**Kick-off: mobile manipulator for machine tending**

Our machine-shop customers run small batches, and an operator walks between machines to swap parts. We will build them a mobile manipulator: a self-driving base with an equipment cabinet on it, and a six-axis collaborative arm on top. We make the arm ourselves. Volume is 50 machines a year. It is a middle-priced product, so cost matters, but not above reliability.

It must:

- take a raw part of up to 1 kg to a machine and bring back the finished one, up to 0.8 kg, in a single visit; parts are up to 75 mm across
- work at tables 850 to 1,100 mm high, up to 400 mm in from the robot's side
- stand on its wheels alone while the arm works, without props
- fit a plan of 1,000 x 700 mm with the arm folded, and weigh no more than 200 kg, for goods lifts
- drive at 1 m/s, start on a 5% ramp, and keep its grip over dips 10 mm deep in the floor
- work a 10-hour shift, drive and arm both, and recharge within 12 hours from the customers' 24 V chargers
- drop neither the arm nor a held part when power fails
- share the floor with people: ISO 3691-4 for the vehicle, ISO 10218 for the arm

It works indoors, on dry concrete.

Two interfaces are fixed. Tools mount on ISO 9409-1-50-4-M6. The arm's foot takes four M8 screws on a 132 mm circle, as on the customers' fixed stands.

We have the usual machine builder's shop: milling, turning, sheet work, welding, plastics forming, printing and electronics assembly. Suppliers cover foundry work, forging, moulding, extrusions, gears, grinding, heat treatment and coating.

**Design reasoning**

**Grip on an uneven floor**

I start with the drive, at the 200 kg limit. A start at 0.4 m/s² on a 5% ramp with 2% rolling loss takes 200 x (0.4 + 9.81 x 0.07) = 217 N. Mecanum wheels would let the machine slide sideways to a table, but they need four drives. Two driven wheels with four castors turn on the spot with two motors, so I take those.

If all six wheels hung rigidly from one plate, a 10 mm dip under a drive wheel would leave it in the air. Each drive wheel therefore sits on a rocker of 12 mm steel, 180 mm from its pivot, and a coil spring pushes it down. It can drop 13 mm and rise 21 mm. The spring has a rate of 80,000 x 4.5⁴ / (8 x 32³ x 7.5) = 16.7 N/mm and is squeezed by 27.5 mm, so it gives 459 N. Through levers of 96 and 180 mm that is 245 N at the wheel, and with the weight of rocker, motor and wheel about 310 N. The ramp start needs a friction of 217/620 = 0.35, which polyurethane on dry concrete gives. Each 125 mm wheel needs 109 N x 0.0625 m = 6.8 N m, against 10 N m rated from a bought 24 V gear motor. At 170 rpm it drives at 1.1 m/s.

The chassis is a 6 mm steel plate, laser-cut, with 3 mm sheet walls welded onto it. Four 25 mm square posts stand close to the castors and carry the cabinet, so its weight doesn't pass through the cover. Cover and skirts are vacuum-formed ABS with 3° of draft; injection tools this large would never pay at 50 sets a year. Between skirts and cover an open slot runs round the base, broken at two corners by a quarter-round guard. Scanners at two opposite corners look through it at 200 mm, 270° each, and so see all round.

**A cabinet at table height**

The deck lies 1,000 mm above the floor. A folded sheet cabinet would be lighter, but customers will add fixtures and terminals, and at this volume I prefer sawn 30 mm aluminium profile, whose slots take a screw anywhere. Panels and doors are 2 mm laser-cut aluminium. The deck is 10 mm plate with an extra rail under it on each side of the arm. When a brake catches, up to 320 N m reach the foot, and a single screw sees up to 320 / 0.132 = 2,400 N, which a thread in the plate carries easily.

**An arm that neither tips nor drops**

The links are 425 and 392 mm long. With a gripper pointing down, its fingertips hang 273 mm below the wrist. At a 1,100 mm table the wrist is then 284 mm above the shoulder, and the arm reaches √(817² − 284²) = 766 mm sideways, or 476 mm past the base.

I allow 5 kg at the flange. Stretched out level, that acts up to 1.04 m from the shoulder and gives 51 N m. About 13 kg of links centred at 0.41 m add 52 N m, an estimate until they are weighed. The shoulder needs 103 N m. A 1.72 N m motor through a 100 to 1 strain wave gear, at 70%, gives 120 N m, with 150 N m at peak. The wrist needs 5 kg x 9.81 x 0.225 m = 11 N m and a little for its own links, against 14 N m rated and 28 N m peak. So two sizes of joint do for all six axes: three large and three small.

Each joint is a T-shaped housing, with the drive in its barrel and a neighbouring link on its branch. Milling that from solid wastes most of the block, and die-casting tools don't pay for 150 a year. I have them sand-cast in A356 over a core and mill the seats. Walls are 4.5 and 4 mm. Base, shoulder and elbow share one casting shape, machined in two ways. Crossed rollers in the gear carry the link; two thin bearings carry the rotor.

When power fails, a sprung pin drops into a six-armed star on the rotor. The star is held only by friction, so that it slips when caught at 3,000 rpm. In the large joints it slips at about 3.2 N m, or 320 N m at the joint, three times the static load. From rest the rotor turns at most about 60° before it is caught, which is 0.6° at the joint, or about 12 mm at the fingertips for the shoulder alone.

For tipping I take castors trailing inward, 161 mm from the middle, and 160 kg. The cabinet's battery draws the centre of mass about 10 mm toward the doors, so on that side the weight gives 160 x 9.81 x 0.151 = 237 N m. The far drive spring pushes the machine over more than the near one holds it: 310 N x (0.383 − 0.061) m = 100 N m. That leaves about 137 N m against 103 N m.

A hard stop at the shoulder's 150 N m peak, or a brake catch at up to 320 N m, exceeds the 137 N m and can lift the far wheels. The arm controller therefore limits the speed of elbow and fingertips as a safety function: I set 250 mm/s while any part of the arm is past the base's outline, and 1 m/s inside it. Stretched out level, the arm has about 10 kg m². Caught at 250 mm/s and after a fall of 0.6°, it turns at 0.52 rad/s and passes on 5.2 N m s. With its centre of mass about 0.55 m up, the machine has at least 160 x 0.55² = 48 kg m² about its castors, and takes up 5.2² / (2 x 48) = 0.28 J. To go over against the 34 N m that are left, it would need 34² / (2 x 160 x 9.81 x 0.55) = 0.67 J. Stretched upward at 1 m/s, with the fingertips just inside the outline, the arm passes on about 20 N m s, but its weight pulls with only 29 N m: 20² / (2 x 160 x 0.6²) = 3.5 J against 108² / (2 x 160 x 9.81 x 0.6) = 6.2 J.

**Two hands on one wrist**

One gripper would have to put the finished part down before it loads the raw one. Two grippers, each at 45° to the flange, swap them with a turn of the wrist. Camera, bracket and grippers weigh about 2.7 kg; 1.3 kg is left for a raw part and 1 kg for a finished one.

Air grippers would need a compressor on board. Mine are electric: a flat motor with a planetary gear turns a shaft with a right-hand and a left-hand worm, and each worm swings one finger's crank. At rated torque, 0.6 x 36 x 0.4 = 8.6 N m at the cranks gives at least 70 N at the pads. A 1.3 kg part accelerated at 1 g needs 1.3 x 20 / (2 x 0.3) = 43 N. The worms' lead angle of 4.9° lies under the friction angle of 5.7° at a coefficient of 0.1, so at that friction the grip stays when power goes; with a more slippery grease it may not. The fingers open to 85 mm.

The arm's own power and data run through its hollow shafts. The 7 mm wrist bore can't also take three tool cables of 4 to 4.8 mm, so those run outside in printed saddles and cable straps, with slack at every joint.

**Power for a shift**

The arm and cabinet draw about 265 W. The base's 24 V, 40 Ah battery would last them under four hours. A 120 Ah pack gives 25.6 x 120 x 0.9 = 2,765 Wh, or 10.4 hours. Lying flat, its 360 x 360 mm don't fit between the base walls, 327 mm apart, and upright it is too tall for the base, so it stands in the cabinet. The base and the safety relay then stay powered when that pack is flat. The relay also waits for the arm controller's signal that the arm is stowed, which fails with that pack, so the base can't drive away until it is charged. The machine must therefore stow its arm and leave for the charger in time; the charge at which it does so has yet to be set. The price is two charging sockets.

Assembly follows the layers: chassis with running gear, electronics, skirts and cover; then the cabinet frame, its heavy boxes from above, the deck, panels and doors; then the arm from the foot outward, and the grippers.

**Where it stands**

The model below still lacks the larger batteries and the gripper brakes that I ask for here; both must be in before any machine is released.

- Parts of 1 and 0.8 kg, 75 mm across, in one visit: met, with 1.3 kg, 1 kg and 85 mm.
- Tables, 400 mm in: met, with 476 mm at the highest, and 458 mm on the side where the teach pendant hangs.
- No props: met at rest. In a hard stop or a brake catch the far wheels may lift, but within the speed limits the machine doesn't go over, on paper: 0.28 J against 0.67 J at full side reach. That rests on estimated masses, and is to be tested. Every table lies past the base's outline, so the arm works there at 250 mm/s at most, and takes longer.
- Plan: met, 890 x 598 mm over the pendant's stop button, of 1,000 x 700 mm.
- Mass: met on an estimate of 160 kg, or about 170 kg with the larger batteries, of 200 kg; to be weighed.
- Speed and ramp: met, 1.1 m/s for the 1 m/s asked, and 6.8 of 10 N m. Dips: met, the wheel drops 13 mm and still carries about 260 N at 10 mm, where even the ramp start needs a friction of only 109/260 = 0.42.
- Shift: missed. On paper the arm lasts 10.4 hours, on a new pack only; so thin a margin rests on the estimated 265 W, which must be measured before a pack is chosen. A 150 Ah pack, about 7 kg heavier, still holds 120 Ah when worn to 80%. The base misses it on paper: from 90% of its battery it may draw 24 x 40 x 0.9 / 10 = 86 W on average, and its electronics alone are rated near 90 W; to be tested. Its battery must grow too: with the same use and wear, the electronics need 90 x 10 / (24 x 0.9 x 0.8) = 52 Ah, and driving comes on top. Both packs' sizes have to be worked out from the measured draws, and their room found in cabinet and base.
- Recharging: 8 hours at 15 A and 24 V; 150 Ah take 10 hours, so both packs must then charge at once. That is within the 12 hours if the customers have two 15 A chargers for each machine; to be asked.
- Power failure: the arm's brakes meet it from rest; a catch at full speed is to be tested. For a held part it is missed: the worms' hold depends on the grease, and is to be tested. Each gripper motor needs a spring-applied brake that holds without the worms' friction; its room has to be found, and its weight comes off the spare payload.
- ISO 3691-4 and ISO 10218: to be assessed.
- Tool face and foot: met, with four M6 threads on 50 mm, a 31.5 mm recess and a 6 mm pin hole, and with four 8.5 mm holes on 132 mm for the M8 screws.
- Cost: not costed; castings, bought units and labour have to be priced for 50 machines a year.

Three weak spots stay open. The outside cables bend tighter than is usual near the ends of each joint's full turn; they are wear parts, and programs should stay away from there. Either their loops must grow, or the controller must limit each joint's turn to what the cables' bend radius allows. The base cover comes off only after the cabinet; it must be split, and a way out found for the base battery, so that both can be serviced with the cabinet in place. The joint's optical sensor must be checked against its data sheet before boards are ordered.

design.py (build123d, millimetres) builds the pieces and their assembly, and ends with product, the parts list, where each made piece names the folder of its shop programs. Its other words: bodies: what moves as one, the first standing still; joins: how the copies of a body hold; joints: a tree, each at 0 in the pose drawn; stops: copies that meet at the end of a range; loops: pins that close a linkage; couples: gears, screws, belts and cables; followers: pushed along until they touch; rolls: how it runs on the floor; springs: their two ends; order: each copy with the way it comes from, and how far; show: about six seconds of the product at work; along: threaded on before the wire is fixed; yearly: how many are made in a year; spec: the ratings, loads, sizes and flows of such a product; drives: what moves each axis; tools: tool points with their payload; harnesses: wires and cables with their ends, holds and runs, cut to length; tolerances: datums, sizes and fits that matter, by piece. Part 1 of 6:

FILE: design.py
"""Mobile manipulator: a differential-drive base, a profile cabinet and a six-axis cobot arm with two grippers."""
import math
from collections import namedtuple
from functools import cache

from build123d import *


# ---------------------------------------------------------------- general sizes
XP, XM, YP, YM, UP, DOWN = (1, 0, 0), (-1, 0, 0), (0, 1, 0), (0, -1, 0), (0, 0, 1), (0, 0, -1)
SIDES = (-1, 1)
PITCH = {2: 0.4, 2.5: 0.45, 3: 0.5, 4: 0.7, 5: 0.8, 6: 1, 8: 1.25, 10: 1.5, 12: 1.75}
CLEAR = {2: 2.4, 2.5: 2.9, 3: 3.4, 4: 4.5, 5: 5.5, 6: 6.6, 8: 9, 10: 11, 12: 13}
CAP_HEAD = {2: (3.8, 1.5), 2.5: (4.5, 2), 3: (5.5, 2.5), 4: (7, 3), 5: (8.5, 4), 6: (10, 5), 8: (13, 6), 10: (16, 8)}  # ISO 4762: head, key
BUTTON_HEAD = {2.5: (4.7, 1.5), 3: (5.7, 2), 4: (7.6, 2.5), 5: (9.5, 3), 6: (10.5, 4), 8: (14, 5)}  # ISO 7380: head, key
NUT = {3: (5.5, 2.4), 4: (7, 3.2), 5: (8, 4.7), 6: (10, 5.2), 8: (13, 6.8), 10: (16, 8.4), 12: (18, 10.8)}  # ISO 4032: flats, height
LOCK_NUT_H = {4: 5, 5: 6.2, 12: 14.4}  # height with the collar
CLINCH = {4: (5.4, 7.9), 5: (6.4, 8.7)}  # self-clinching nuts: hole, body
SINK = 2.24  # ISO 10642 head over thread diameter
SUNK = 0.2  # countersunk heads lie this far under the face
SLIP = 0.02  # off the radius of a spigot
TIGHT = 0.01  # on the radius of a bearing seat
BOND = 0.05  # glue line
LEAD = 0.5  # lead-in chamfer
STANDOFF_L, BOARD_T, BUSH = 20, 1.6, (12, 14, 10)

# ---------------------------------------------------------------- base sizes; its front is -x
BASE_L, BASE_W, BASE_H, BASE_CORNER = 890, 580, 352, 50
COVER_Z, COVER_SHOULDER, COVER_TOP, COVER_EDGE = 212, 320, 351, 10
PLINTH_L, PLINTH_W, PLINTH_CORNER, PLINTH_COVE = 768, 478, 24, 20
FORMED_WALL, FORMED_DRAFT = 3, 3
SKIRT_Z, SKIRT_ARCH, SKIRT_TOP, SKIRT_DEPTH, SKIRT_INSET = 58, 150, 189, 30, 3
SIDE_SKIRT, END_SKIRT = (-330, -150, 203, 398), (-228, -117, 78, 171)  # ends of the band and of the apron between the arches
SKIRT_BLOCK_W, SKIRT_SCREW = 20, -13
LIGHT_W, LIGHT_H, LIGHT_T, LIGHT_INSET, SIDE_LIGHT, END_LIGHT = 50, 26, 3, 62, (-275, 380), (-224, 115)
GUARD_Z, GUARD_TOP, GUARD_R, GUARD_WALL, SCANNER_FLARE, CORNER_FLARE = 147, 182, 50, 4, 15, 4  # the flares are angles
WHEEL_D, WHEEL_W, HUB_D, WHEEL_X, TRACK = 125, 32, 100, 38, 445
CASTOR_AT, CASTOR_H, CASTOR_TRAIL = (306, 203), 155, 42
CASTOR_TURNS = {(1, -1): 22, (-1, -1): -42, (1, 1): 85, (-1, 1): 20}
CHASSIS_L, CHASSIS_W, CHASSIS_T, CHASSIS_WALL, CHASSIS_LIP = 820, 510, 6, 3, 32
CHASSIS_TOP = CASTOR_H + CHASSIS_T
LOAD_POST_AT, LOAD_POST_W = (320, 165), 25
WALL_H = COVER_TOP - FORMED_WALL - CHASSIS_TOP
COVER_SCREWS = [(x, side * (LOAD_POST_AT[1] + 20)) for x in (-220, 220) for side in SIDES]
RISER_AT, RISER_D = (250, -100), 50  # cables from the base into the cabinet
SCANNER_AT, SCANNER_R, SCANNER_TOP, SCANNER_BACK = (392, 236), 42, 305, 52
ROCKER_PIVOT, ROCKER_Y, ROCKER_T, ROCKER_HALF, ROCKER_TOP, ROCKER_SWING = (WHEEL_X - 180, WHEEL_D / 2), 182.5, 12, 22, 100, (-4.2, 6.75)
HANGER_FACE, HANGER_T, OUTER_HANGER_T, PIVOT_L, PIVOT_TUBE, PIVOT_FLOAT = 162, 15, 8, 80, (25, 66), 1
GUIDE_X, GUIDE_L, GUIDE_SLOT, BUFFER, THRUST_WASHER, WASHER = 108, 80, (34, 10), (8.5, 20, 25), (12.1, 24, 1.5), (8.4, 24, 2)
SPRING_X, SPRING_D, SPRING_WIRE, SPRING_COILS, SPRING_FREE, SEAT_T, SEAT_H = -46, 36.5, 4.5, 7.5, 92, 3, 10
SEAT_Z = ROCKER_PIVOT[1] + ROCKER_HALF
SPRING_L = CASTOR_H - SEAT_Z - 2 * SEAT_T
FORK_W = PIVOT_TUBE[1] + 2 * THRUST_WASHER[2] + PIVOT_FLOAT
AXLE_D, AXLE_KEY, GEARBOX_PILOT, GEARBOX_CIRCLE, WHEEL_MOTOR = 16, 5, 40, 52, (70, 165)
KEYWAY_TO = AXLE_D / 2 + 2.3  # DIN 6885
HUB_Z = TRACK / 2 - WHEEL_W / 2 - ROCKER_Y  # from the gearbox's face
TRAY_X, TRAY_Y, TRAY_T = (75, 305), (-150, 150), 3
TRAY_TOP = CHASSIS_TOP + STANDOFF_L + TRAY_T
POWER_BOARD, POWER_BOARD_AT = (110, 80), (140, -95)
EAR, EAR_T = 14, 3
# Bought boxes with two ears along their x: size, place and turn
BOXES = {"Base battery": ((230, 160, 125), (-155, 0, CHASSIS_TOP), 0), "Router": ((90, 50, 30), (-70, 122, CHASSIS_TOP), 0),
         "Base safety controller": ((110, 45, 70), (-210, 122, CHASSIS_TOP), 0), "Drive contactor": ((60, 45, 55), (-20, -122, CHASSIS_TOP), 0),
         "Motor controller": ((130, 70, 35), (122, 50, TRAY_TOP), 90), "Base computer": ((150, 110, 45), (235, 45, TRAY_TOP), 90)}
# The sockets of bought units: plug, and place on the face that carries them
POWER_PLUG, SOCKET_DEPTH = "pluggable 5.08 2", 8
MOUTHS = {"XT60": (16, 9), "MR60": (20, 9), "SB50": (37, 17), "C13": (26, 18), "RJ45": (12, 10), "USB-A": (13, 6), "USB-C": (9, 4), POWER_PLUG: (12, 10),
          "JST XH 8": (23, 6), "JST PH 3": (8, 5), "M8 4": (9, 9), "M23 4": (23, 23), **{f"pluggable 3.81 {n}": (4 * n + 1, 8) for n in range(2, 9)}}
SOCKETS = {
    "Base battery": {"out": ("XT60", 90, -55), "charge": ("XT60", 45, 12), "switch": ("pluggable 3.81 2", 45, 40)},
    "Router": {"power": (POWER_PLUG, -30, 0), "safety": ("RJ45", -10, 10), "computer": ("RJ45", 10, 10), "scanner 2": ("RJ45", 30, 10), "scanner 1": ("RJ45", -10, -10),
               "cabinet": ("RJ45", 30, -10)},
    "Base safety controller": {"network": ("RJ45", -46, 10), "scanner 2": ("pluggable 3.81 8", -20, 10), "drives": ("pluggable 3.81 8", 16, 10), "power": (POWER_PLUG, 44, 10),
                               "scanner 1": ("pluggable 3.81 8", -33, -10), "cabinet": ("pluggable 3.81 8", 5, -10), "coil": ("pluggable 3.81 4", 38, -10)},
    "Drive contactor": {"in": ("XT60", 15, -10), "out": ("XT60", 15, 10), "coil": ("pluggable 3.81 4", -16, 0)},
    "Motor controller": {"power": ("XT60", -50, 0), "motor 1": ("MR60", -22, 22), "motor 2": ("MR60", 8, 22), "encoder 1": ("JST XH 8", -22, 0),
                         "encoder 2": ("JST XH 8", 35, 0), "computer": ("pluggable 3.81 3", 50, -20), "safety": ("pluggable 3.81 8", 5, -20)},
    "Base computer": {"power": (POWER_PLUG, -60, 40), "lights": ("pluggable 3.81 2", -60, 15), "drives": ("pluggable 3.81 3", 20, 40), "router": ("RJ45", 45, 20),
                      "camera": ("USB-A", 45, -5), **{f"sonar {k}": ("JST PH 3", x, y) for k, (x, y) in enumerate(((-60, -10), (62, -22), (-60, -40), (45, -40)), 1)}}}
SONARS = [(a * 385, b * (150 if a == b else 175)) for a in SIDES for b in SIDES]  # each looks out under the crown of a skirt's arch
SONAR_GROMMETS = [(x - math.copysign(22, x), y - math.copysign(22, y)) for x, y in SONARS]
SERVICE_AT, SERVICE_REACH, SERVICE_RISE, SERVICE_PITCH = (-110, LOAD_POST_AT[1] + CHASSIS_WALL / 2, 225), 106, 27, 44  # power button and charging socket
SERVICE_HOLE = 38  # in the cover, for a gloved finger or the plug
TIE_MOUNT, TIE_MOUNT_H = 19, 4.5
DEPTH_CAMERA_AT, LENS_Z, LENSES = (-375, 0), 250, (-30, 0, 30)

# ---------------------------------------------------------------- cabinet sizes
CABINET_L, CABINET_W, DECK_Z, DECK_T, FLOOR_T, FOOT_PAD = 760, 470, 1000, 10, 5, (80, 90, 8)
PROFILE, POST_CORNER, PROFILE_CORE = 30, 8, 6.8
T_SLOT = [(0, 4.1), (2.1, 4.1), (2.1, 8.3), (5.1, 8.3), (9, 4.4)]  # slot 8: depth and half width
FLOOR_Z = BASE_H + FOOT_PAD[2]
FRAME_Z = (FLOOR_Z + FLOOR_T, DECK_Z - DECK_T)
POST_X, POST_Y = (CABINET_L - PROFILE) / 2, (CABINET_W - PROFILE) / 2
OPENING_L, OPENING_W, OPENING_Z = CABINET_L - 2 * PROFILE, CABINET_W - 2 * PROFILE, (FRAME_Z[0] + PROFILE, FRAME_Z[1] - PROFILE)
MID_RAIL_Z = 800
BEARERS_X = (-305, -155)
BRACKET, BRACKET_W, BRACKET_T, BRACKET_HOLE, PANEL_SCREW = 28, 26, 4, 20, 11
LONG_SCREWS, SHORT_SCREWS = (-250, 0, 250), (-110, 110)  # along the rails
PANEL_T, PANEL_GAP = 2, 1
DOOR_X, DOOR_Z, DOOR_SWING = (1, 346.5), (OPENING_Z[0] + 2, OPENING_Z[1] - 2), 110
HINGE_AT, HINGE_Z, HINGE_HALF, KNUCKLE_D, LEAF_T = (346, -CABINET_W / 2 - 6), (462, 888), 46, 11, 2.5
DOOR_LEAF_SCREWS, FRAME_LEAF_SCREWS = ((-26, 11), (-26, 34)), (-9, -26)
HANDLE_AT, HANDLE, HANDLE_CUT = (62, 678), (54, 116), (38, 98)
CATCH_X, CATCH_RISE, STRIKE_PITCH = 31.5, 17.5, 31
VENT_AT, VENT, VENT_T, FAN, FAN_T, FAN_PITCH, FAN_BORE = (-243, 478), 130, 10, 120, 25, 105, 114
VENT_SEAT, FAN_GUARD_T, FILTER_D, FILTER_T = 5, 1.5, 122, 5
LARGE_DISPLAY = dict(at=(3, 593), bezel=(262, 212), screen=(212, 160), depth=45)
SMALL_DISPLAY = dict(at=(110, 888), bezel=(128, 96), screen=(98, 62), depth=35)
BEZEL_T, BEZEL_LAP = 5, 6
SWITCH_Y, SWITCH_PLATE, KEY_Z, START_Z, SWITCH_HOLE = -152, (50, 80), 907, 869, 22.3
GRIP_AT, GRIP_GLAND, GRIP_NECK, GRIP_FOOT_T = (412, -50, 982), (-95, 835), 36, 6
ARM_AT = (-230, 0, DECK_Z)
CONTROLLER, CONTROLLER_AT = (475, 268, 423), (-60, 66)
CHARGE_AT = (167, 620)  # the cabinet's charging socket, on the front panel
PACK, PACK_AT, PACK_SCREW_PITCH, PACK_HANDLE, PACK_HANDLE_BAR = (360, 120, 360), (20, -140), 80, (130, 20, 42), 12  # the cabinet's battery
BOXES.update({"Cabinet battery": (PACK, (*PACK_AT, FRAME_Z[0]), 0), "Inverter": ((200, 110, 85), (252, 70, FRAME_Z[0]), 90),
              "Arm controller": (CONTROLLER, (*CONTROLLER_AT, FRAME_Z[0]), 0)})
BACKPLATE_X, BACKPLATE_Z, DIN_Z, DIN_X = (-100, 300), (830, 988), 885, (-80, 280)
DIN_UNITS = {"Breaker": (-35, 36, 70), "Terminal row": (25, 76, 45), "Safety relay": (90, 45, 100), "PLC": (165, 95, 75), "Network switch": (235, 36, 85)}  # x, width, depth
CABINET_LOADS = ("PLC", "Network switch", "Small display", "Large display", "Fan frame")
SOCKETS.update({
    "Cabinet battery": {"inverter": ("SB50", 145, 0), "controls": ("XT60", 155, -32), "charge": ("XT60", -70, -40)},
    "Inverter": {"battery": ("SB50", -70, 20), "mains": ("C13", 60, -10)},
    "Arm controller": {"mains": ("C13", 210, -45), "arm": ("M23 4", ARM_AT[0] - CONTROLLER_AT[0], -CONTROLLER_AT[1]), "network": ("RJ45", 215, -95),
                       "safety": ("pluggable 3.81 8", 150, -40), "guard": ("pluggable 3.81 8", 150, -65), "gripper 1": ("pluggable 3.81 4", 40, -60),
                       "gripper 2": ("pluggable 3.81 4", 62, -60), "camera": ("M8 4", 82, -60), "pendant": ("pluggable 3.81 8", -80, -80)},
    "Breaker": {"in": (POWER_PLUG, 0, -25), "out": (POWER_PLUG, 0, 25)},
    "Terminal row": {"in": (POWER_PLUG, -27, 25), **{name: (POWER_PLUG, 27 - 18 * (k % 3), 25 if k > 2 else -25) for k, name in enumerate(CABINET_LOADS, 1)}},
    "Safety relay": {"arm": ("pluggable 3.81 8", 0, -30), "guard": ("pluggable 3.81 8", 0, -18), "base": ("pluggable 3.81 8", 0, -6), "key": ("pluggable 3.81 2", -15, 6),
                     "reset": ("pluggable 3.81 2", -4, 6), "PLC": ("pluggable 3.81 4", 11, 6), "grip": ("pluggable 3.81 8", 0, 18), "scanner": ("pluggable 3.81 8", 0, 30)},
    "PLC": {"power": (POWER_PLUG, -35, -25), "network": ("RJ45", -5, -25), "relay": ("pluggable 3.81 4", -10, 5), "tower": ("pluggable 3.81 7", 25, 25)},
    "Network switch": {"power": (POWER_PLUG, -9, -26), "PLC": ("RJ45", -9, -6), "Arm controller": ("RJ45", 9, -26), "Large display": ("RJ45", 9, -6),
                       "base": ("RJ45", -9, 16), "Small display": ("RJ45", 9, 16)},
    "Small display": {"power": (POWER_PLUG, 40, 20), "network": ("RJ45", 45, -15)},
    "Large display": {"power": (POWER_PLUG, 40, 70), "network": ("RJ45", -40, 70)}})
EARTH_STUDS, EARTH_COLLAR, RING_T = [(320, -60), (-100, 100)], 3, 1  # in the floor plate and under the deck
DECK_SCANNER_AT, DECK_SCANNER_TURN = (310, -167), -45
BEAM, BEAM_X, BEAM_Y = 40, 325, (-8, 232)
TOWER_POST_AT, TOWER_POST_H, TOWER_AT, TOWER_D, TOWER_Z = (290, 75), 160, (290, 150), 40, (1089, 1276, 1430)
TOWER_TIER, TOWER_LENS, TOWER_SCREWS, TOWER_KNOB, TOWER_KNOB_Z = 29.5, 15, (1096, 1142), (18, 7), 1215
TOWER_COLOURS = {"white": "#f4f4ee", "green": "#1fc070", "blue": "#1488dc", "amber": "#f7cf1e", "red": "#e03020"}
FIXTURE_X, FIXTURE_Y, FIXTURE_W, FIXTURE_H = 281, (-62, 44), 40, 60
UPRIGHT_Y, UPRIGHT_T, UPRIGHT_H, UPRIGHT_HOLES, UPRIGHT_SLOT = (-28, 38), 15, 81, (36, 54, 72), (46, 4.5, 8)
UPRIGHT_MID = sum(UPRIGHT_Y) / 2
UPRIGHT_SCREWS = (UPRIGHT_MID - 20, UPRIGHT_MID + 20)
FOOT_CLAMP, FOOT_CLAMP_SCREW = (60, 27, 4), 18
REST_Y, REST_BLOCK, REST_PIN, REST_PIN_X, REST_PIN_TOP, THUMB_Z, THUMB_L = -40.5, (25, 25, 28), (8, 30), -10, 38, 19, 12  # the thumb screw locks the rest pin at its height
BRACE, BRACE_CORNER, BRACE_SCREWS, BRACE_BOLT_Z = (48, 48, 12), 16, (12, 34), 30
NEST_Y, NEST_W, NEST_NOSE, NEST_CRADLE, NEST_FLOOR, NEST_KNOB_Y, NEST_KNOB_SEAT, NEST_BOLT_Z = 108, 34, 32, (178, 200), 20, 146, 24, 22
STOP_PLATE_Y, STOP_PLATE_H, STOP_T, STOP_SCREWS, STOP_BLOCK = (166, 232), 38, 10, (178, 202), (24, 28)
GROMMET_AT, DECK_CLAMP_AT, CLAMP_EYE, CLAMP_RISE = (0, 40), (-85, 10), 10, 18  # the clamp is under the deck
# The teach pendant hangs in its holder on the far side
HOLDER_X, HOLDER_Z, HOLDER_DEPTH, HOLDER_T, HOLDER_SCREWS = (60, 380), (870, 1104), 68, 3, (898, 956, 1014, 1072)
HOLDER_CORNER, HOLDER_EDGE, HOLDER_LIP, HOLDER_PLAY, HOLDER_BOLTS, HOLDER_SCREW_Y = 10, 4, 7, 0.1, (100, 220, 320), 49
PENDANT, PENDANT_Z, PENDANT_PEGS, PENDANT_STAND, PENDANT_LIFT, PENDANT_LEAD = (300, 200, 45), 979, ((-80, 70), (80, 70)), 10, 16, (-110, -100, 22)
CABLE_HOOK, HOOK_D, HOOK_L, HOOK_T, PENDANT_BUSH, PENDANT_BUSH_D = (-40, 925), 30, 64, 4, (-200, 860), 12
HANK_R, HANK_DROP, HANK_TURNS = 48, 85, 7  # the pendant's cable on its hook
FOOT_CIRCLE, FOOT_DOWEL_AT = 132, 55

# ---------------------------------------------------------------- arm sizes
POSE = {"base": 24, "shoulder": -5.5, "elbow": 91, "wrist 1": 33, "wrist 2": 94, "wrist 3": 9}
SHOULDER_Z, UPPER_ARM, FOREARM, WRIST_OFFSET, FLANGE_OFFSET = 89.2, 425, 392.3, 109.2, 82.3
RATIO = 100
SEAM_GAP = 0.5
CAST_STOCK = 1.5
ROOT_BLEND = 1.5
CAP_WALL, CAP_BEAD, GASKET_T, GASKET_SQUEEZED, GASKET_W = 2.2, (0.8, 3.5), 1, 0.8, 2.4
BAND_T, BAND_STRETCH, SPOT_FACE = 1, 0.6, 8
SPIGOT_PLAY, SEAT_RELIEF = 0.04, 0.3
STANDOFF_ANGLES = (60, 180, 300)
SOLENOID_D, SOLENOID_L, SOLENOID_ANGLE, BRAKE_PIN_D, BRAKE_STROKE = 11, 10, 240, 3, 3.5
STAR_T, STAR_ARMS, WAVE_H, SHIM_T, PRESSURE_T, HUB_H, ENCODER_H = 1.5, 6, 2.5, 1.5, 1, 5, 4.4
BEARING_TIGHT, BEARING_PLAY, PRELOAD_H, SEAL_H, SEAL_PRESS, SLEEVE_L = 0.005, 0.01, 1, 4, (0.4, 0.1), 6  # the fits are on the radius
SLEEVE_PLAY = 0.06  # off the radius of the cable tube, round which the rotor's sleeve bearing runs
CODE_DROP, CODE_RIM, CODE_HUB = 2.4, 1.5, 2  # the code disc's face under the board, its rim outside the track, and its hub's wall
CLIP_T = 0.8
SLIDE_RING_H, BOND_PIN, TUBE_DOWEL = 1, (4, 6), (4, 10)
LEAD_ANGLE, LEAD_HOLE = 30, 7  # where the motor's leads leave its can
WaveSpring = namedtuple("WaveSpring", "outside inside thickness free newtons")
ShaftNut = namedtuple("ShaftNut", "thread pitch outside height slot")


class JointSize:
    """One size of joint. z is its axis, from the output toward the cap; the branch points to +x from z = 0."""

    def __init__(self, **sizes):
        self.__dict__.update(sizes)
        self.seat = self.gear_height - self.seam  # the reducer's flange meets the motor can
        self.ledge = self.seat + self.can_flange
        self.gear_end = self.seat + self.gear_depth
        self.stack_z = self.gear_end + 2 + self.winding
        self.stack_top = self.stack_z + self.stack
        self.can_end = self.stack_top + self.winding + 3
        self.can_top = self.can_end + self.bearing[2] + 2
        self.front_z = self.pilot[1] - self.bearing[2] - self.seam
        self.star_z = self.can_top + SOLENOID_L + 1.5
        self.shim_z = self.star_z - WAVE_H - SHIM_T
        self.clip_z = self.star_z + STAR_T + PRESSURE_T
        self.encoder_z = self.clip_z + self.clip[2]
        self.shaft_end = self.star_z + STAR_T + HUB_H
        self.board_z = self.can_top + STANDOFF_L
        self.nut_z = self.board_z + ENCODER_H
        self.tube_end = self.nut_z + self.nut.height + 0.5
        self.clip_eye = (-3.6 - self.bus_d / 2, 0, -self.bus_d / 2)  # from the top of its post
        self.disc_floor = self.front_z + self.seam - PRELOAD_H
        self.saddle_z = self.ledge + self.ledge_t / 2  # the screw of a cable saddle goes into the ledge
        self.rim = Plane(Location((0, 0, self.rim_z), (0, -self.slant, 0)))
        self.socket = Plane(origin=(self.branch, 0, 0), x_dir=UP, z_dir=XP).location


LARGE = JointSize(
    name="Large", r=60, branch_r=58, wall=4.5, seam=65.2, branch=70.7, rim_z=49.5, slant=11, top=73, top_r=60, crown=10,
    boss_at=52, boss_r=3.5, bosses={45: 54, 135: 40, 225: 40, 315: 54}, head_z=64, band=9.2,
    spigot_r=53.5, spigot_l=10, lip=(46, 12.7), thread=4, radial=(8, 5, 12), ledge_t=11,
    gear_d=110, gear_flange=9, gear_circle=102, gear_screws=12, gear_body=90, gear_height=21, gear_depth=14,  # size 25 unit
    out_d=76, out_circle=62, pilot=(48, 5), wave=(33, 45), seal_d=52, lengths=(20, 12),
    stator=(85, 63), stack=16, winding=5.5, rotor_bore=51, bearing=(30, 42, 7), shaft=(28, 24), tube=(22, 17),
    can_d=94, can_flange=3, standoff_at=41, brake_at=33, star=(20, 35.5), board=(92, 29), rings=(41, 27),
    clip=(26.6, 33, 1.5), nut=ShaftNut(20, 1, 32, 6, 4), preload=WaveSpring(41.5, 35, 0.4, 3, 150), post=30, bus_d=4,
    shim_d=40, spring=WaveSpring(36, 29, 0.5, 3.3, 500))  # the brake slips at 3.2 N m
SMALL = JointSize(
    name="Small", r=38, branch_r=37, wall=4, seam=47.5, branch=47.2, rim_z=28, slant=18, top=60, top_r=36, crown=9,
    boss_at=32.5, boss_r=3.3, bosses={60: 30, 180: 15, 300: 30}, head_z=49, band=7.2,
    spigot_r=33.5, spigot_l=8, lip=(31.5, 11), thread=3, radial=(6, 4, 10), ledge_t=9,
    gear_d=70, gear_flange=6, gear_circle=64, gear_screws=8, gear_body=54, gear_height=17, gear_depth=8,  # size 14 unit
    out_d=47, out_circle=39, pilot=(31, 4), wave=(19, 28), seal_d=35, lengths=(16, 10),
    stator=(50, 35), stack=14, winding=4, rotor_bore=26, bearing=(17, 26, 5), shaft=(15, 13), tube=(12, 7),
    can_d=57, can_flange=2.5, standoff_at=23.8, brake_at=18.5, star=(11, 20), board=(56, 18), rings=(29, 16.5),
    clip=(14.3, 18.7, 1), nut=ShaftNut(10, 0.75, 18, 4, 3), preload=WaveSpring(25.5, 21, 0.25, 2.2, 50), post=STANDOFF_L, bus_d=2.4,
    shim_d=21, spring=WaveSpring(21, 16, 0.3, 3.2, 130))  # the brake slips at 0.5 N m

FOOT_D, FOOT_T, FOOT_HOLE, FOOT_BORE = 149, 10, 8.5, 88
FOOT_DOWEL_HOLES = (8.03, 8.2)  # one locates, the other only clocks
FOOT_H = SHOULDER_Z - LARGE.seam
UPPER_TUBE_D, FORE_TUBE_D, TUBE_WALL, BORED_WALL, FORE_SPIGOT_D = 86, 75, 3, 2.5, 74.4
TUBE_FLANGE_T, TUBE_FLANGE_CIRCLE, TUBE_FLANGE_SCREWS, TUBE_PILOT, TUBE_LAP = 4, 103, 10, (95, 3), 22
TUBE_NECK, NECK_SLOPE, NECK_BLEND, NECK_COUNTERBORE = 24, (7, 19.5), 9, 10  # from the housing's branch down to the tube
UPPER_TUBE_L = UPPER_ARM - 2 * (LARGE.branch + TUBE_NECK)
ARM_OFFSET = LARGE.seam + LARGE.branch  # from the base axis to the upper arm's
CORNER_AXIS = ARM_OFFSET - LARGE.seam + SMALL.seam + SMALL.branch - WRIST_OFFSET  # from the elbow's seam to the forearm's axis
CORNER_NECK, CORNER_BEND, CORNER_MOUTH, CORNER_SOCKET, CORNER_R, CORNER_WALL = 11, 60, 74, 14, 42, 6
FORE_COLLAR = 2
FORE_TUBE_L = FOREARM - SMALL.branch - FORE_COLLAR - CORNER_MOUTH + CORNER_SOCKET
FLANGE_H = FLANGE_OFFSET - SMALL.seam
ISO_FACE, ISO_CIRCLE, ISO_RECESS, ISO_PIN = 63, 50, 31.5, 6  # ISO 9409-1-50-4-M6
TOOL_SOCKET_Z, TOOL_SOCKET_ANGLE = 19, 0
FLANGE_FLOOR, TOOL_BOARD_D, TOOL_BOARD_FLAT, TOOL_BOARD_CIRCLE, SPACER = 14, 60, 24, 50, (3.2, 6, 1)

# ---------------------------------------------------------------- tool sizes; a gripper opens along x and points along z
CAMERA_D, CAMERA_T, CAMERA_NOSE = 75, 13.5, (52, 51, 22)
TWIN_ANGLE, TWIN_FACE_AT, TWIN_SEAT = 45, (28, 31.5), 8.5
TOOL_PILOT, TWIN_PILOT_D = 3, ISO_RECESS - 4 * SLIP
GRIPPER_D, COLLAR_WALL, COLLAR_PLAY, COUPLING_T, GRIPPER_SCREWS, GRIPPER_SCREW_SEAT = 80, 2, 0.2, 14, (10, 30), 22
CASING_ROUND, CASING_HALF, CASING_TOP, CASING_WAIST, CASING_EDGE, CASING_FLATS, CASING_SCREW = 30, 15, 90, 36.5, 6, 60, (11, 79)
CASING_FOOT_R = GRIPPER_D / 2 - COLLAR_WALL - COLLAR_PLAY
SHOULDER_H, SHOULDER_SEAT, SHOULDER_SCREW = 14, 4, 30
CRANK_PIVOT, INNER_PIVOT, KNUCKLE = Vector(30.5, 55), Vector(12.5, 61.5), Vector(62, 51)
FINGER_LINK, FINGER_OPEN, FINGER_TRAVEL = 57, 41, 46
FINGER_SWING = Vector(0, FINGER_LINK).rotate(Axis.Z, -FINGER_OPEN)
OPENING, FINGER_W, FINGER_END, FINGERTIP_L, FINGERTIP_T, PAD_T, TIP_SCREWS = 85, 22, 149, 37, 5, 1.5, (120, 134)
CRANK_W, PHALANX_W, OUTER_W, INNER_W, INNER_TIP_W, LINK_PLAY = 14, 16, 26, 40, 28, 0.3
LINK_R, OUTER_R, INNER_R, PHALANX_BACK = 6, 8, 7, 12
PIVOT_D, CROSS_PIN_D, ANCHOR_PIN_D, DRIVE_PIN_AT, STOP_PIN_AT, ANCHOR_PIN_AT = 5, 4, 3, 9, 8.5, 9
KNUCKLE_TRAVEL, PALM_PAD = 25, (26, 8.5)
KNUCKLE_WIRE, KNUCKLE_COIL_R, KNUCKLE_COIL_PITCH, KNUCKLE_LEGS, KNUCKLE_PRELOAD, KNUCKLE_SLOT = 0.9, 3.4, 1, (9.5, 13), 30, 5.4
RUNNING, PRESSED = 0.05, -0.02  # reamed holes over their pin
WORM_MODULE, SECTOR_TEETH, SECTOR_W, SECTOR_SPAN, WORM_PITCH_D, WORM_SPAN, WORM_RELIEF = 1, 36, 8, (-6.5, 1.5), 11.6, (24.5, 34.5), 19.5
JOURNAL_D, WORM_BUSH_D = 14, 16
SPUR_MODULE, SPUR_TEETH, SPUR_W = 0.8, 29, 5
BACKLASH, SPUR_BACKLASH = 0.1, 0.04
WORM_LEAD, WORM_LEAD_ANGLE = math.pi * WORM_MODULE, math.degrees(math.atan(WORM_MODULE / WORM_PITCH_D))
WORM_Z = CRANK_PIVOT.Y - (WORM_MODULE * SECTOR_TEETH + WORM_PITCH_D) / 2
GRIP_MOTOR_Z = WORM_Z - SPUR_MODULE * SPUR_TEETH
GRIP_MOTOR_D, GRIP_MOTOR_L, GRIP_MOTOR_FACE, GRIP_MOTOR_PILOT, GRIP_MOTOR_SHAFT, GRIP_MOTOR_SCREWS = 26, 42, 7, 12, 6, 9.5
FLAT_MOTOR, GRIP_DRIVE, GRIP_DRIVE_X, CASING_HOLLOW = (32, 16), (10, 30, 24), 32.45, (18.5, 32.5)  # the motor behind its gear, and its servo drive
CARRIER_X, CARRIER_Z, CARRIER_HALF = (-15.5, 9.8), (21.5, 41.5), 13
GEAR_BORE, PINION_BORE, GRIP_MOTOR_SEAT = JOURNAL_D - 0.07, GRIP_MOTOR_SHAFT + BOND, GRIP_MOTOR_D + 0.4
SHAFT_FLAT, END_FLOAT, CASING_WALL, FOOT_POCKET_DEPTH, COUPLING_FLOOR, TWIN_BORE = 2.5, 0.2, 2.5, 27, 5.5, 25
SLEEVE_END, SLEEVE_D = 72, 8
STRAP_W, STRAP_T, STRAPS_AT = 7, 1.5, (155, 168)
STRAP_EYE = FORE_TUBE_D / 2 + STRAP_T + CLAMP_EYE / 2
SADDLE_L, SADDLE_W, SADDLE_T, SADDLE_WALL, SADDLE_FLARE, SADDLE_SLIT, SADDLE_SCREW, SADDLE_SEAT = 30, 28, 5, 2.5, 26, 3, 20, 2.5
SADDLE_EYE = SADDLE_T + CLAMP_EYE / 2


# ---------------------------------------------------------------- features that many pieces share
# A hole: its mouth, way, diameter and depth; tap is the thread's depth, sink the countersink's diameter.
Bore = namedtuple("Bore", "at along d depth tap sink ream", defaults=(0, 0, False))
Plate = namedtuple("Plate", "corners thickness holes windows drilled", defaults=((), (), ()))


def polar(radius, angle, z=None):
    x, y = radius * math.cos(math.radians(angle)), radius * math.sin(math.radians(angle))
    return (x, y) if z is None else (x, y, z)


def spaced(count, first=0):
    return [first + k * 360 / count for k in range(count)]


def circle_of(radius, count, z, first=0):
    return [polar(radius, a, z) for a in spaced(count, first)]


def facing(at, way):
    return Plane(origin=at, z_dir=way).location


def frame_at(at, x, z):
    return Plane(origin=at, x_dir=x, z_dir=z).location


def rod(at, way, d, length, mode=Mode.ADD):
    """A cylinder from a point along a way, in the part that is being built."""
    with Locations(facing(at, way)):
        Cylinder(d / 2, length, align=(Align.CENTER, Align.CENTER, Align.MIN), mode=mode)


def block(xs, ys, zs, mode=Mode.ADD):
    """A box between two values of each coordinate, in the part that is being built."""
    with Locations(tuple(sum(span) / 2 for span in (xs, ys, zs))):
        Box(*(abs(b - a) for a, b in (xs, ys, zs)), mode=mode)


def drill(holes):
    """Cuts a table of holes into the part that is being built."""
    cutters = []
    for h in holes:
        mouth = Plane(origin=h.at, z_dir=h.along)
        cutter = Solid.make_cylinder(h.d / 2, h.tap or h.depth, mouth)
        if 0 < h.tap < h.depth:
            cutter += Solid.make_cylinder((h.d - PITCH[h.d]) / 2, h.depth, mouth)
        if h.sink:
            cutter += Solid.make_cone(h.sink / 2, h.d / 2, (h.sink - h.d) / 2, mouth)
        cutters.append(cutter)
    if cutters:
        add(cutters, mode=Mode.SUBTRACT)


def sunk_hole(at, along, thread, depth):
    return Bore(at, along, CLEAR[thread], depth, sink=round(SINK * thread + 2 * SUNK, 2))


class Round(float):
    """On a corner of a half section: a radius in place of a chamfer."""


def chamfered(corners):
    """The points of an outline; a third number on a corner chamfers it."""
    points = []
    for before, corner, after in zip(corners[-1:] + corners, corners, corners[1:] + corners[:1]):
        if len(corner) == 2 or isinstance(corner[2], Round):
            points.append(corner)
        else:
            here = Vector(corner[:2])
            points += [tuple(here + (Vector(p[:2]) - here).normalized() * corner[2])[:2] for p in (before, after)]
    return points


def outline(corners, plane=Plane.XY):
    """A sketch through corners; a third number on a corner rounds it."""
    with BuildSketch(plane) as sketch:
        with BuildLine():
            Polyline(*[c[:2] for c in corners], close=True)
        make_face()
        for x, y, radius in (c for c in corners if len(c) > 2):
            fillet(sketch.vertices().sort_by_distance((x, y, 0))[0], radius)
    return sketch.sketch


def prism(corners, plane, length, mode=Mode.ADD):
    """Extrudes an outline along its plane's normal, in the part that is being built."""
    extrude(outline(corners, plane), length, dir=plane.z_dir, mode=mode)


def oblong(xs, ys, radius=0):
    corners = [(xs[0], ys[0]), (xs[1], ys[0]), (xs[1], ys[1]), (xs[0], ys[1])]
    return [(*c, radius) for c in corners] if radius else corners


def both_sides(half):
    return half + [(-c[0], *c[1:]) for c in reversed(half)]


def about(size, middle=0):
    return middle - size / 2, middle + size / 2


def half_section(profile):
    return outline(chamfered(profile), Plane.XZ)


def turned(profile, holes=()):
    """A piece revolved about z from corners (radius, z, chamfer), then drilled."""
    with BuildPart() as piece:
        revolve(half_section(profile), Axis.Z)
        drill(holes)
    return piece.part


def ring(inside, outside, height):
    return turned(oblong((inside / 2, outside / 2), (0, height)))


def plate(corners, thickness, holes=(), windows=(), drilled=()):
    """A flat piece on z = 0, with cut holes (x, y, diameter), windows and drilled holes."""
    with BuildPart() as piece:
        with BuildSketch():
            add(outline(corners))
            for window in windows:
                add(outline(window), mode=Mode.SUBTRACT)
            for d in sorted({h[2] for h in holes}):
                with Locations(*[h[:2] for h in holes if h[2] == d]):
                    Circle(d / 2, mode=Mode.SUBTRACT)
        extrude(amount=thickness, dir=UP)
        drill(drilled)
    return piece.part


def hexagon(flats, z, height, mode=Mode.ADD):
    prism([polar(flats / math.sqrt(3), a) for a in spaced(6)], Plane.XY.offset(z), height, mode)


# ---------------------------------------------------------------- standard parts
def screw(d, length, head, top, key):
    with BuildPart() as piece:
        revolve(half_section([(0, -length), (d / 2, -length, 0.1 * d), *head, (0, top)]), Axis.Z)
        hexagon(key, top - 0.4 * d, d, Mode.SUBTRACT)
    return piece.part


def make_cap_screw(d, length):
    head, key = CAP_HEAD[d]
    return screw(d, length, [(d / 2, 0), (head / 2, 0), (head / 2, d, 0.1 * d)], d, key)


def make_button_screw(d, length):
    head, key = BUTTON_HEAD[d]
    return screw(d, length, [(d / 2, 0), (head / 2, 0), (head / 2, 0.1 * d), (0.42 * head, 0.3 * d), (0.22 * head, 0.55 * d)], 0.55 * d, key)


def make_countersunk_screw(d, length):
    return screw(d, length, [(d / 2, (1 - SINK) * d / 2), (SINK * d / 2, 0)], 0, BUTTON_HEAD[d][1])


def make_dowel_pin(d, length):
    return turned([(0, 0), (d / 2, 0, 0.1 * d), (d / 2, length, 0.1 * d), (0, length)])


def make_nut(d, collar=0):
    flats, height = NUT[d]
    with BuildPart() as nut:
        hexagon(flats, 0, height)
        if collar:
            rod((0, 0, height), UP, 0.9 * flats, collar)
        Hole(d / 2)
    return nut.part


def make_lock_nut(d):
    return make_nut(d, LOCK_NUT_H[d] - NUT[d][1])


def make_clinch_nut(d):
    shank, body = (size / 2 for size in CLINCH[d])
    return turned([(d / 2, -0.9), (shank, -0.9), (shank, 0), (body, 0), (body, 2), (d / 2, 2)])


def grommet(hole, bore, panel, rise=2):
    """The panel's face is z = 0; the lip snaps behind its back."""
    r, back = hole / 2, -panel - 2
    return turned([(bore / 2, back), (r + 1, back, 1), (r + 1, -panel), (r, -panel), (r, 0), (r + 2, 0), (r + 2, rise, 1), (bore / 2, rise)])


STANDOFF_STUD = Bore((0, 0, 0), DOWN, 3, 6, 6)


def standoff_thread(length):
    return Bore((0, 0, length), DOWN, 3, 7, 7)


def make_standoff(length):
    with BuildPart() as piece:
        hexagon(5, 0, length)
        rod(*STANDOFF_STUD[:4])
        drill([standoff_thread(length)])
    return piece.part


# ---------------------------------------------------------------- base: covers
LEAN = math.tan(math.radians(FORMED_DRAFT))


def drafted(length, width, corner, z0, z1):
    """A rounded block that leans in from z0 to z1."""
    lean = (z1 - z0) * LEAN
    with BuildPart() as body:
        loft([outline(oblong(about(length - 2 * s), about(width - 2 * s), corner - s), Plane.XY.offset(z)).face() for s, z in ((0, z0), (lean, z1))], ruled=True)
    return body.part


@cache
def cover_body(wall=0, past=0):
    grow = past * LEAN - wall
    with BuildPart() as body:
        add(drafted(BASE_L + 2 * grow, BASE_W + 2 * grow, BASE_CORNER + grow, COVER_Z - past, COVER_SHOULDER - wall))
        fillet(body.edges().group_by(Axis.Z)[-1], COVER_EDGE - wall)
        add(drafted(PLINTH_L - 2 * wall, PLINTH_W - 2 * wall, PLINTH_CORNER - wall, COVER_SHOULDER - wall, COVER_TOP - wall))
        shoulder = body.faces().filter_by(Plane.XY).sort_by(Axis.Z)[1]
        fillet(shoulder.inner_wires()[0].edges(), PLINTH_COVE + wall)
        fillet(body.edges().group_by(Axis.Z)[-1], COVER_EDGE - wall)
    return body.part


LOAD_POSTS = [(a * LOAD_POST_AT[0], b * LOAD_POST_AT[1]) for a in SIDES for b in SIDES]
COVER_HOLES = [(*p, 38) for p in LOAD_POSTS] + [(*p, 7) for p in COVER_SCREWS] + [(*RISER_AT, RISER_D + 16)]
COVER_SIDE_HOLES = ([Bore((-BASE_L / 2, y, LENS_Z), XP, 20, 10) for y in LENSES]
                    + [Bore((x, BASE_W / 2, SERVICE_AT[2] + SERVICE_RISE), YM, SERVICE_HOLE, 10) for x in about(SERVICE_PITCH, SERVICE_AT[0])])


def make_top_cover():
    with BuildPart() as piece:
        add(cover_body())
        add(cover_body(FORMED_WALL, 2), mode=Mode.SUBTRACT)
        drill([Bore((x, y, COVER_TOP), DOWN, d, 4) for x, y, d in COVER_HOLES] + COVER_SIDE_HOLES)
    return piece.part


def skirt_outline(ends, inset):
    left, arch_left, arch_right, right = ends
    low, arch, top = SKIRT_Z + inset, SKIRT_ARCH + inset, SKIRT_TOP - inset
    return [(left + inset, arch, 9 - inset), (arch_left - 14 + inset, arch, 48 + inset), (arch_left + inset, low, 12 - inset), (arch_right - inset, low, 12 - inset),
            (arch_right + 10 - inset, arch, 42 + inset), (right - inset, arch, 9 - inset), (right - inset, top, 9 - inset), (left + inset, top, 9 - inset)]


def skirt_body(ends, wall=0, past=0):
    """Open on z = 0, with its face at SKIRT_DEPTH; y is the height above the floor."""
    with BuildPart() as body:
        loft([outline(skirt_outline(ends, wall + z * LEAN), Plane.XY.offset(z)).face() for z in (-past, SKIRT_DEPTH - wall)], ruled=True)
        fillet(body.edges().group_by(Axis.Z)[-1], 6 - wall)
    return body.part


def skirt(ends):
    with BuildPart() as piece:
        add(skirt_body(ends))
        add(skirt_body(ends, FORMED_WALL, 2), mode=Mode.SUBTRACT)
    return piece.part


def make_side_skirt():
    return skirt(SIDE_SKIRT)


def make_end_skirt():
    return skirt(END_SKIRT)


def skirt_block():
    reach, top, heel = SKIRT_DEPTH - FORMED_WALL, SKIRT_TOP - CHASSIS_TOP, 2 * SKIRT_SCREW
    return Plate([(0, heel), (top, heel), (top, -2), (18, -2), (18, reach), (0, reach)], SKIRT_BLOCK_W, drilled=[Bore((0, SKIRT_SCREW, SKIRT_BLOCK_W / 2), XP, 5, 16, 13)])


def make_skirt_block():
    return plate(*skirt_block())


def diffuser(ends):
    return Plate([(0, 0), (LIGHT_W, 0), (LIGHT_W, LIGHT_T), (LIGHT_T, LIGHT_T), (LIGHT_T, LIGHT_H), (0, LIGHT_H)], ends[1] - ends[0])


def make_side_light_diffuser():
    return plate(*diffuser(SIDE_LIGHT))


def make_end_light_diffuser():
    return plate(*diffuser(END_LIGHT))


def make_side_led_strip():
    return plate(oblong((-3, 0), (8, 20)), SIDE_LIGHT[1] - SIDE_LIGHT[0])


def make_end_led_strip():
    return plate(oblong((-3, 0), (8, 20)), END_LIGHT[1] - END_LIGHT[0])


GUARD_SCREWS = [(4, -10), (-14, 10)]


def flared(z, angle, inset=0):
    """A corner of a half section, on the cone that widens down to the guards' lower edge."""
    return GUARD_R - inset - (z - GUARD_Z) * math.tan(math.radians(angle)), z


def make_scanner_guard():
    """x points out along the diagonal; it slides over the corner of the chassis plate."""
    corner = [size / 2 - at + LEAD for size, at in zip((CHASSIS_L, CHASSIS_W), SCANNER_AT)]
    with BuildPart() as piece:
        revolve(half_section([(0, GUARD_Z), (GUARD_R, GUARD_Z, Round(3)), flared(GUARD_TOP, SCANNER_FLARE), flared(GUARD_TOP, SCANNER_FLARE, GUARD_WALL),
                              flared(CASTOR_H, SCANNER_FLARE, GUARD_WALL), (0, CASTOR_H)]), Axis.Z)
        prism(oblong(*[(-GUARD_R, c) for c in corner]), Plane.XY.rotated((0, 0, -45)).offset(CASTOR_H), CHASSIS_T + LEAD, Mode.SUBTRACT)
        drill([Bore((*p, GUARD_Z), UP, CLEAR[5], 9) for p in GUARD_SCREWS])
    return piece.part

def make_corner_guard():
    top, wall = COVER_Z + 2, 1.5 * GUARD_WALL
    with BuildPart() as piece:
        revolve(half_section([flared(GUARD_Z, CORNER_FLARE, wall + 2), (GUARD_R, GUARD_Z, Round(3)), flared(top, CORNER_FLARE), flared(top, CORNER_FLARE, wall)]), Axis.Z)
        prism(oblong((-7, 60), (7, 60)), Plane.XY.rotated((0, 0, -45)), BASE_H, Mode.INTERSECT)
        prism([(-24, -18, 6), (10, -18), (19.5, -8.5), (36, -25), (46, 0), (36, 25), (24, 35), (8, 20), (-24, 20, 6)], Plane.XY.offset(GUARD_Z), CASTOR_H - GUARD_Z)
        drill([Bore((*p, GUARD_Z), UP, CLEAR[5], 9) for p in GUARD_SCREWS])
    return piece.part


# ---------------------------------------------------------------- base: chassis
CORNERS = {(a, b): Pos(a * SCANNER_AT[0], b * SCANNER_AT[1]) * Rot(0, 0, math.degrees(math.atan2(b, a))) for a in SIDES for b in SIDES}
SKIRTS = [(kind, ends, light, Rot(0, 0, turn) * frame_at((0, SKIRT_INSET + SKIRT_DEPTH - reach / 2, 0), XP, YM), blocks)
          for kind, ends, light, reach, turns, blocks in (("Side", SIDE_SKIRT, SIDE_LIGHT, BASE_W, (0, 180), (-190, -60, 190)), ("End", END_SKIRT, END_LIGHT, BASE_L, (90, 270), (-95, 75)))
          for turn in turns]
TRAY_FEET = oblong((TRAY_X[0] + 7, TRAY_X[1] - 7), (TRAY_Y[0] + 7, TRAY_Y[1] - 7))
POWER_BOARD_HOLES = oblong(about(POWER_BOARD[0] - 10), about(POWER_BOARD[1] - 10))


def box_place(name):
    _, at, turn = BOXES[name]
    return Pos(at) * Rot(0, 0, turn)


def ear_holes(name):
    """One in each ear; the tall cabinet battery has two, so that it can't rock."""
    ys = about(PACK_SCREW_PITCH) if name == "Cabinet battery" else (0,)
    return [(side * (BOXES[name][0][0] + EAR) / 2, y, 0) for side in SIDES for y in ys]


def box_screws(name):
    return [tuple((box_place(name) * Pos(p)).position) for p in ear_holes(name)]


def tapped_through(points, d, thickness):
    return [Bore((round(p[0], 2), round(p[1], 2), thickness), DOWN, d, thickness + 4 * PITCH[d], thickness + 2 * PITCH[d]) for p in points]


def box_threads(level, thickness):
    return tapped_through([p for name in BOXES if BOXES[name][1][2] == level for p in box_screws(name)], 5, thickness)


def chassis_plate():
    cut = ([(a * CASTOR_AT[0], b * CASTOR_AT[1], 12.4) for a, b in CASTOR_TURNS] + [(*p, 14) for p in SONAR_GROMMETS]
           + [(*tuple((at * Pos(x, 0, SKIRT_SCREW)).position)[:2], 6.6) for _, _, _, at, blocks in SKIRTS for x in blocks])
    slots = [oblong(about(GUIDE_SLOT[0], GUIDE_X), about(GUIDE_SLOT[1], side * (ROCKER_Y + ROCKER_T / 2)), 4) for side in SIDES]
    threads = ([tuple((at * Pos(*p)).position) for at in CORNERS.values() for p in GUARD_SCREWS] + [(DEPTH_CAMERA_AT[0] + 22, y) for y in (-20, 20)]
               + [(x, y + side * 19) for x, y in SONARS for side in SIDES])
    return Plate(oblong(about(CHASSIS_L), about(CHASSIS_W), 18), CHASSIS_T, cut, [oblong(about(64, WHEEL_X), about(150), 12), *slots],
                 tapped_through(threads, 5, CHASSIS_T) + tapped_through(TRAY_FEET, 3, CHASSIS_T) + box_threads(CHASSIS_TOP, CHASSIS_T)
                 + tapped_through([(SPRING_X, side * (ROCKER_Y + ROCKER_T / 2)) for side in SIDES], 6, CHASSIS_T))


def make_chassis_plate():
    return plate(*chassis_plate())


LOAD_POST = Plate(oblong(about(LOAD_POST_W), about(LOAD_POST_W)), BASE_H - CHASSIS_TOP, drilled=[Bore((0, 0, BASE_H - CHASSIS_TOP), DOWN, 8, 24, 20)])


def make_load_post():
    return plate(*LOAD_POST)


# A sheet on z = 0 with flanges bent up at y = 0 and y = width; sizes are outside, the inner radius is one thickness.
Channel = namedtuple("Channel", "length width flanges thickness holes windows drilled", defaults=((), (), ()))


def channel(c):
    t, (near, far) = c.thickness, c.flanges
    left = [(t, t, t), (t, near), (0, near), (0, 0, 2 * t)] if near else [(0, t), (0, 0)]
    right = [(c.width, 0, 2 * t), (c.width, far), (c.width - t, far), (c.width - t, t, t)]
    with BuildPart() as piece:
        prism(left + right, Plane.YZ.offset(-c.length / 2), c.length)
        for window in c.windows:
            prism(window, Plane.XY, t, Mode.SUBTRACT)
        drill([Bore((x, y, 0), UP, d, t) for x, y, d in c.holes] + list(c.drilled))
    return piece.part


SIDE_WALL = Channel(2 * LOAD_POST_AT[0] - LOAD_POST_W, WALL_H, (0, CHASSIS_LIP), CHASSIS_WALL, windows=[oblong(about(110, x), (30, 140), 15) for x in (-220, 0, 220)],
                    drilled=[Bore((x, WALL_H, 20 + CHASSIS_WALL / 2), YM, CLINCH[5][0], 4) for x in (-220, 220)]
                    + [Bore((side * GUIDE_X, WALL_H, 25), YM, 9, 4) for side in SIDES])  # for the key of the spring's guide screw
END_WALL = Plate(oblong(about(2 * LOAD_POST_AT[1] - LOAD_POST_W), (0, WALL_H - 10)), CHASSIS_WALL, windows=[oblong(about(230), (30, 150), 15)])
SCANNER_BRACKET = Channel(56, SCANNER_TOP + CHASSIS_WALL - CHASSIS_TOP, (0, 60), CHASSIS_WALL, windows=[oblong(about(24), (85, 115), 6)],
                          drilled=[Bore((x, SCANNER_TOP + CHASSIS_WALL - CHASSIS_TOP, 45), YM, CLEAR[5], 4) for x in (-16, 16)])
HANGER = Plate([(-35, CASTOR_H - ROCKER_PIVOT[1]), (-16, -16, 12), (16, -16, 12), (35, CASTOR_H - ROCKER_PIVOT[1])], HANGER_T, drilled=tapped_through([(0, 0)], 10, HANGER_T))
OUTER_HANGER = Plate(HANGER.corners, OUTER_HANGER_T, drilled=[Bore((0, 0, 0), UP, BUSH[0] + 0.1, OUTER_HANGER_T + 1)])
SERVICE_BRACKET = Channel(88, SERVICE_REACH, (0, 48), 4, drilled=[Bore((x, SERVICE_REACH, SERVICE_RISE), YM, SWITCH_HOLE, 5) for x in about(SERVICE_PITCH)])
TRAY_NUTS = [p[:2] for name in BOXES if BOXES[name][1][2] == TRAY_TOP for p in box_screws(name)]
ELECTRONICS_TRAY = Plate(oblong(TRAY_X, TRAY_Y, 5), TRAY_T, [(*p, CLEAR[3]) for p in TRAY_FEET],
                         drilled=[Bore((*p, 0), UP, CLINCH[5][0], TRAY_T + 1) for p in TRAY_NUTS]
                         + tapped_through([(POWER_BOARD_AT[0] + x, POWER_BOARD_AT[1] + y) for x, y in POWER_BOARD_HOLES], 3, TRAY_T))


def make_side_wall():
    return channel(SIDE_WALL)


def make_end_wall():
    return plate(*END_WALL)


def make_scanner_bracket():
    return channel(SCANNER_BRACKET)


def make_service_bracket():
    return channel(SERVICE_BRACKET)


def make_rocker_hanger():
    return plate(*HANGER)


def make_outer_hanger():
    return plate(*OUTER_HANGER)


def make_electronics_tray():
    return plate(*ELECTRONICS_TRAY)


def make_power_board():
    return plate(oblong(about(POWER_BOARD[0]), about(POWER_BOARD[1])), BOARD_T, [(*p, 3.2) for p in POWER_BOARD_HOLES])


# ---------------------------------------------------------------- base: running gear
def rocker_plate():
    (x, z), nose = ROCKER_PIVOT, GUIDE_X + 14
    corners = [(x - ROCKER_HALF, z - ROCKER_HALF, 18), (WHEEL_X - 25, z - 37, 20), (WHEEL_X + 30, z - 37, 20), (nose, 72, 10), (nose, ROCKER_TOP, 3),
               (WHEEL_X - 30, ROCKER_TOP, 10), (WHEEL_X - 55, SEAT_Z, 10), (x - ROCKER_HALF, SEAT_Z, 18)]
    holes = ([Bore((WHEEL_X + a, z + b, 0), UP, CLEAR[5], ROCKER_T + 1) for a, b, _ in circle_of(GEARBOX_CIRCLE / 2, 4, 0, 45)]
             + [Bore((*p, ROCKER_T / 2), YM, 6, 18, 14) for p in ((GUIDE_X, ROCKER_TOP), (SPRING_X, SEAT_Z))])
    return Plate(corners, ROCKER_T, [(WHEEL_X, z, GEARBOX_PILOT + 0.5), (x, z, PIVOT_TUBE[0] + 0.2)], drilled=holes)


def make_wheel_rocker():
    return plate(*rocker_plate())


def pivot_tube_profile():
    (d, length), bore = PIVOT_TUBE, BUSH[1] / 2
    return [(bore, 0, LEAD), (d / 2, 0, LEAD), (d / 2, length, LEAD), (bore, length, LEAD)]


def make_pivot_tube():
    return turned(pivot_tube_profile())


def spring_seat_profile():
    bore, flange, spigot = CLEAR[6] / 2, SPRING_D / 2 + 0.75, SPRING_D / 2 - SPRING_WIRE - 0.75
    return [(bore, 0), (flange, 0, LEAD), (flange, SEAT_T), (spigot, SEAT_T), (spigot, SEAT_H, 2), (bore, SEAT_H)]


def make_spring_seat():
    return turned(spring_seat_profile())


def make_bump_buffer():
    return ring(*BUFFER)


def shoulder_screw(thread, length, d, shoulder, head, height):
    """ISO 7379."""
    top = shoulder + height
    with BuildPart() as piece:
        revolve(half_section([(0, -length), (thread / 2, -length, LEAD), (thread / 2, 0), (d / 2 - SLIP, 0), (d / 2 - SLIP, shoulder), (head / 2, shoulder),
                              (head / 2, top, LEAD), (0, top)]), Axis.Z)
        hexagon(d / 2, top - 0.6 * height, height, Mode.SUBTRACT)
    return piece.part


def make_pivot_screw():
    return shoulder_screw(10, 16, BUSH[0], PIVOT_L, 18, 8)


def make_spring_guide_screw():
    return shoulder_screw(6, 11, 8, GUIDE_L, 13, 5.5)


def make_thrust_washer():
    return ring(*THRUST_WASHER)


def make_large_washer():
    return ring(*WASHER)


def make_wheel_spring():
    return ring(SPRING_D - 2 * SPRING_WIRE, SPRING_D, SPRING_L)  # the room that its coils take


GEARBOX_THREADS = [Bore(p, DOWN, 5, 10, 10) for p in circle_of(GEARBOX_CIRCLE / 2, 4, 0, 45)]
AXLE_THREAD = Bore((0, 0, HUB_Z + WHEEL_W - 0.5), DOWN, 8, 18, 18)


def make_wheel_motor():
    (d, length), nose = WHEEL_MOTOR, GEARBOX_PILOT / 2
    return turned([(0, -length), (d / 2, -length, 3), (d / 2, -62, 2), (31, -62), (31, 0, 1), (nose, 0), (nose, 10, 1), (10.05, 10), (10.05, -20), (0, -20)], GEARBOX_THREADS)


def make_wheel_motor_shaft():
    end = AXLE_THREAD.at[2]
    with BuildPart() as piece:
        revolve(half_section([(0, -19.9), (10, -19.9), (10, HUB_Z), (AXLE_D / 2 - TIGHT, HUB_Z), (AXLE_D / 2 - TIGHT, end, LEAD), (0, end)]), Axis.Z)
        block((5, AXLE_D / 2 + 2), about(AXLE_KEY - 0.04), (HUB_Z + 3, end - 3))  # DIN 6885 key
        drill([AXLE_THREAD])
    return piece.part


def hub_profile():
    return [(AXLE_D / 2, 0), (HUB_D / 2, 0, 1), (HUB_D / 2, WHEEL_W - 3, 1), (16, WHEEL_W - 3), (16, WHEEL_W, LEAD), (AXLE_D / 2, WHEEL_W)]


def make_wheel_hub():
    with BuildPart() as piece:
        revolve(half_section(hub_profile()), Axis.Z)
        block((0, KEYWAY_TO), about(AXLE_KEY), (0, WHEEL_W), Mode.SUBTRACT)
    return piece.part


def tread(bore, crown):
    with BuildPart() as piece:
        revolve(outline([(bore / 2, -WHEEL_W / 2), (WHEEL_D / 2, -WHEEL_W / 2, crown), (WHEEL_D / 2, WHEEL_W / 2, crown), (bore / 2, WHEEL_W / 2)], Plane.XZ), Axis.Z)
    return piece.part


def make_tyre():
    return tread(HUB_D + BOND, 5)


def make_castor_tread():
    return tread(HUB_D, 10)


def make_castor_wheel():
    half = [(HUB_D / 2, 15), (HUB_D / 2 - 5, 15), (HUB_D / 2 - 9, 9), (34, 12), (12, 15), (12, 17.8), (4.05, 17.8)]
    return turned(half + [(r, -z) for r, z in reversed(half)])


def make_castor_head():
    return turned([(0, -12), (9, -12), (9, -9.4), (6, -9.4), (6, -6), (25, -6), (25, 0, 2), (6, 0), (6, 25, 1), (0, 25)])
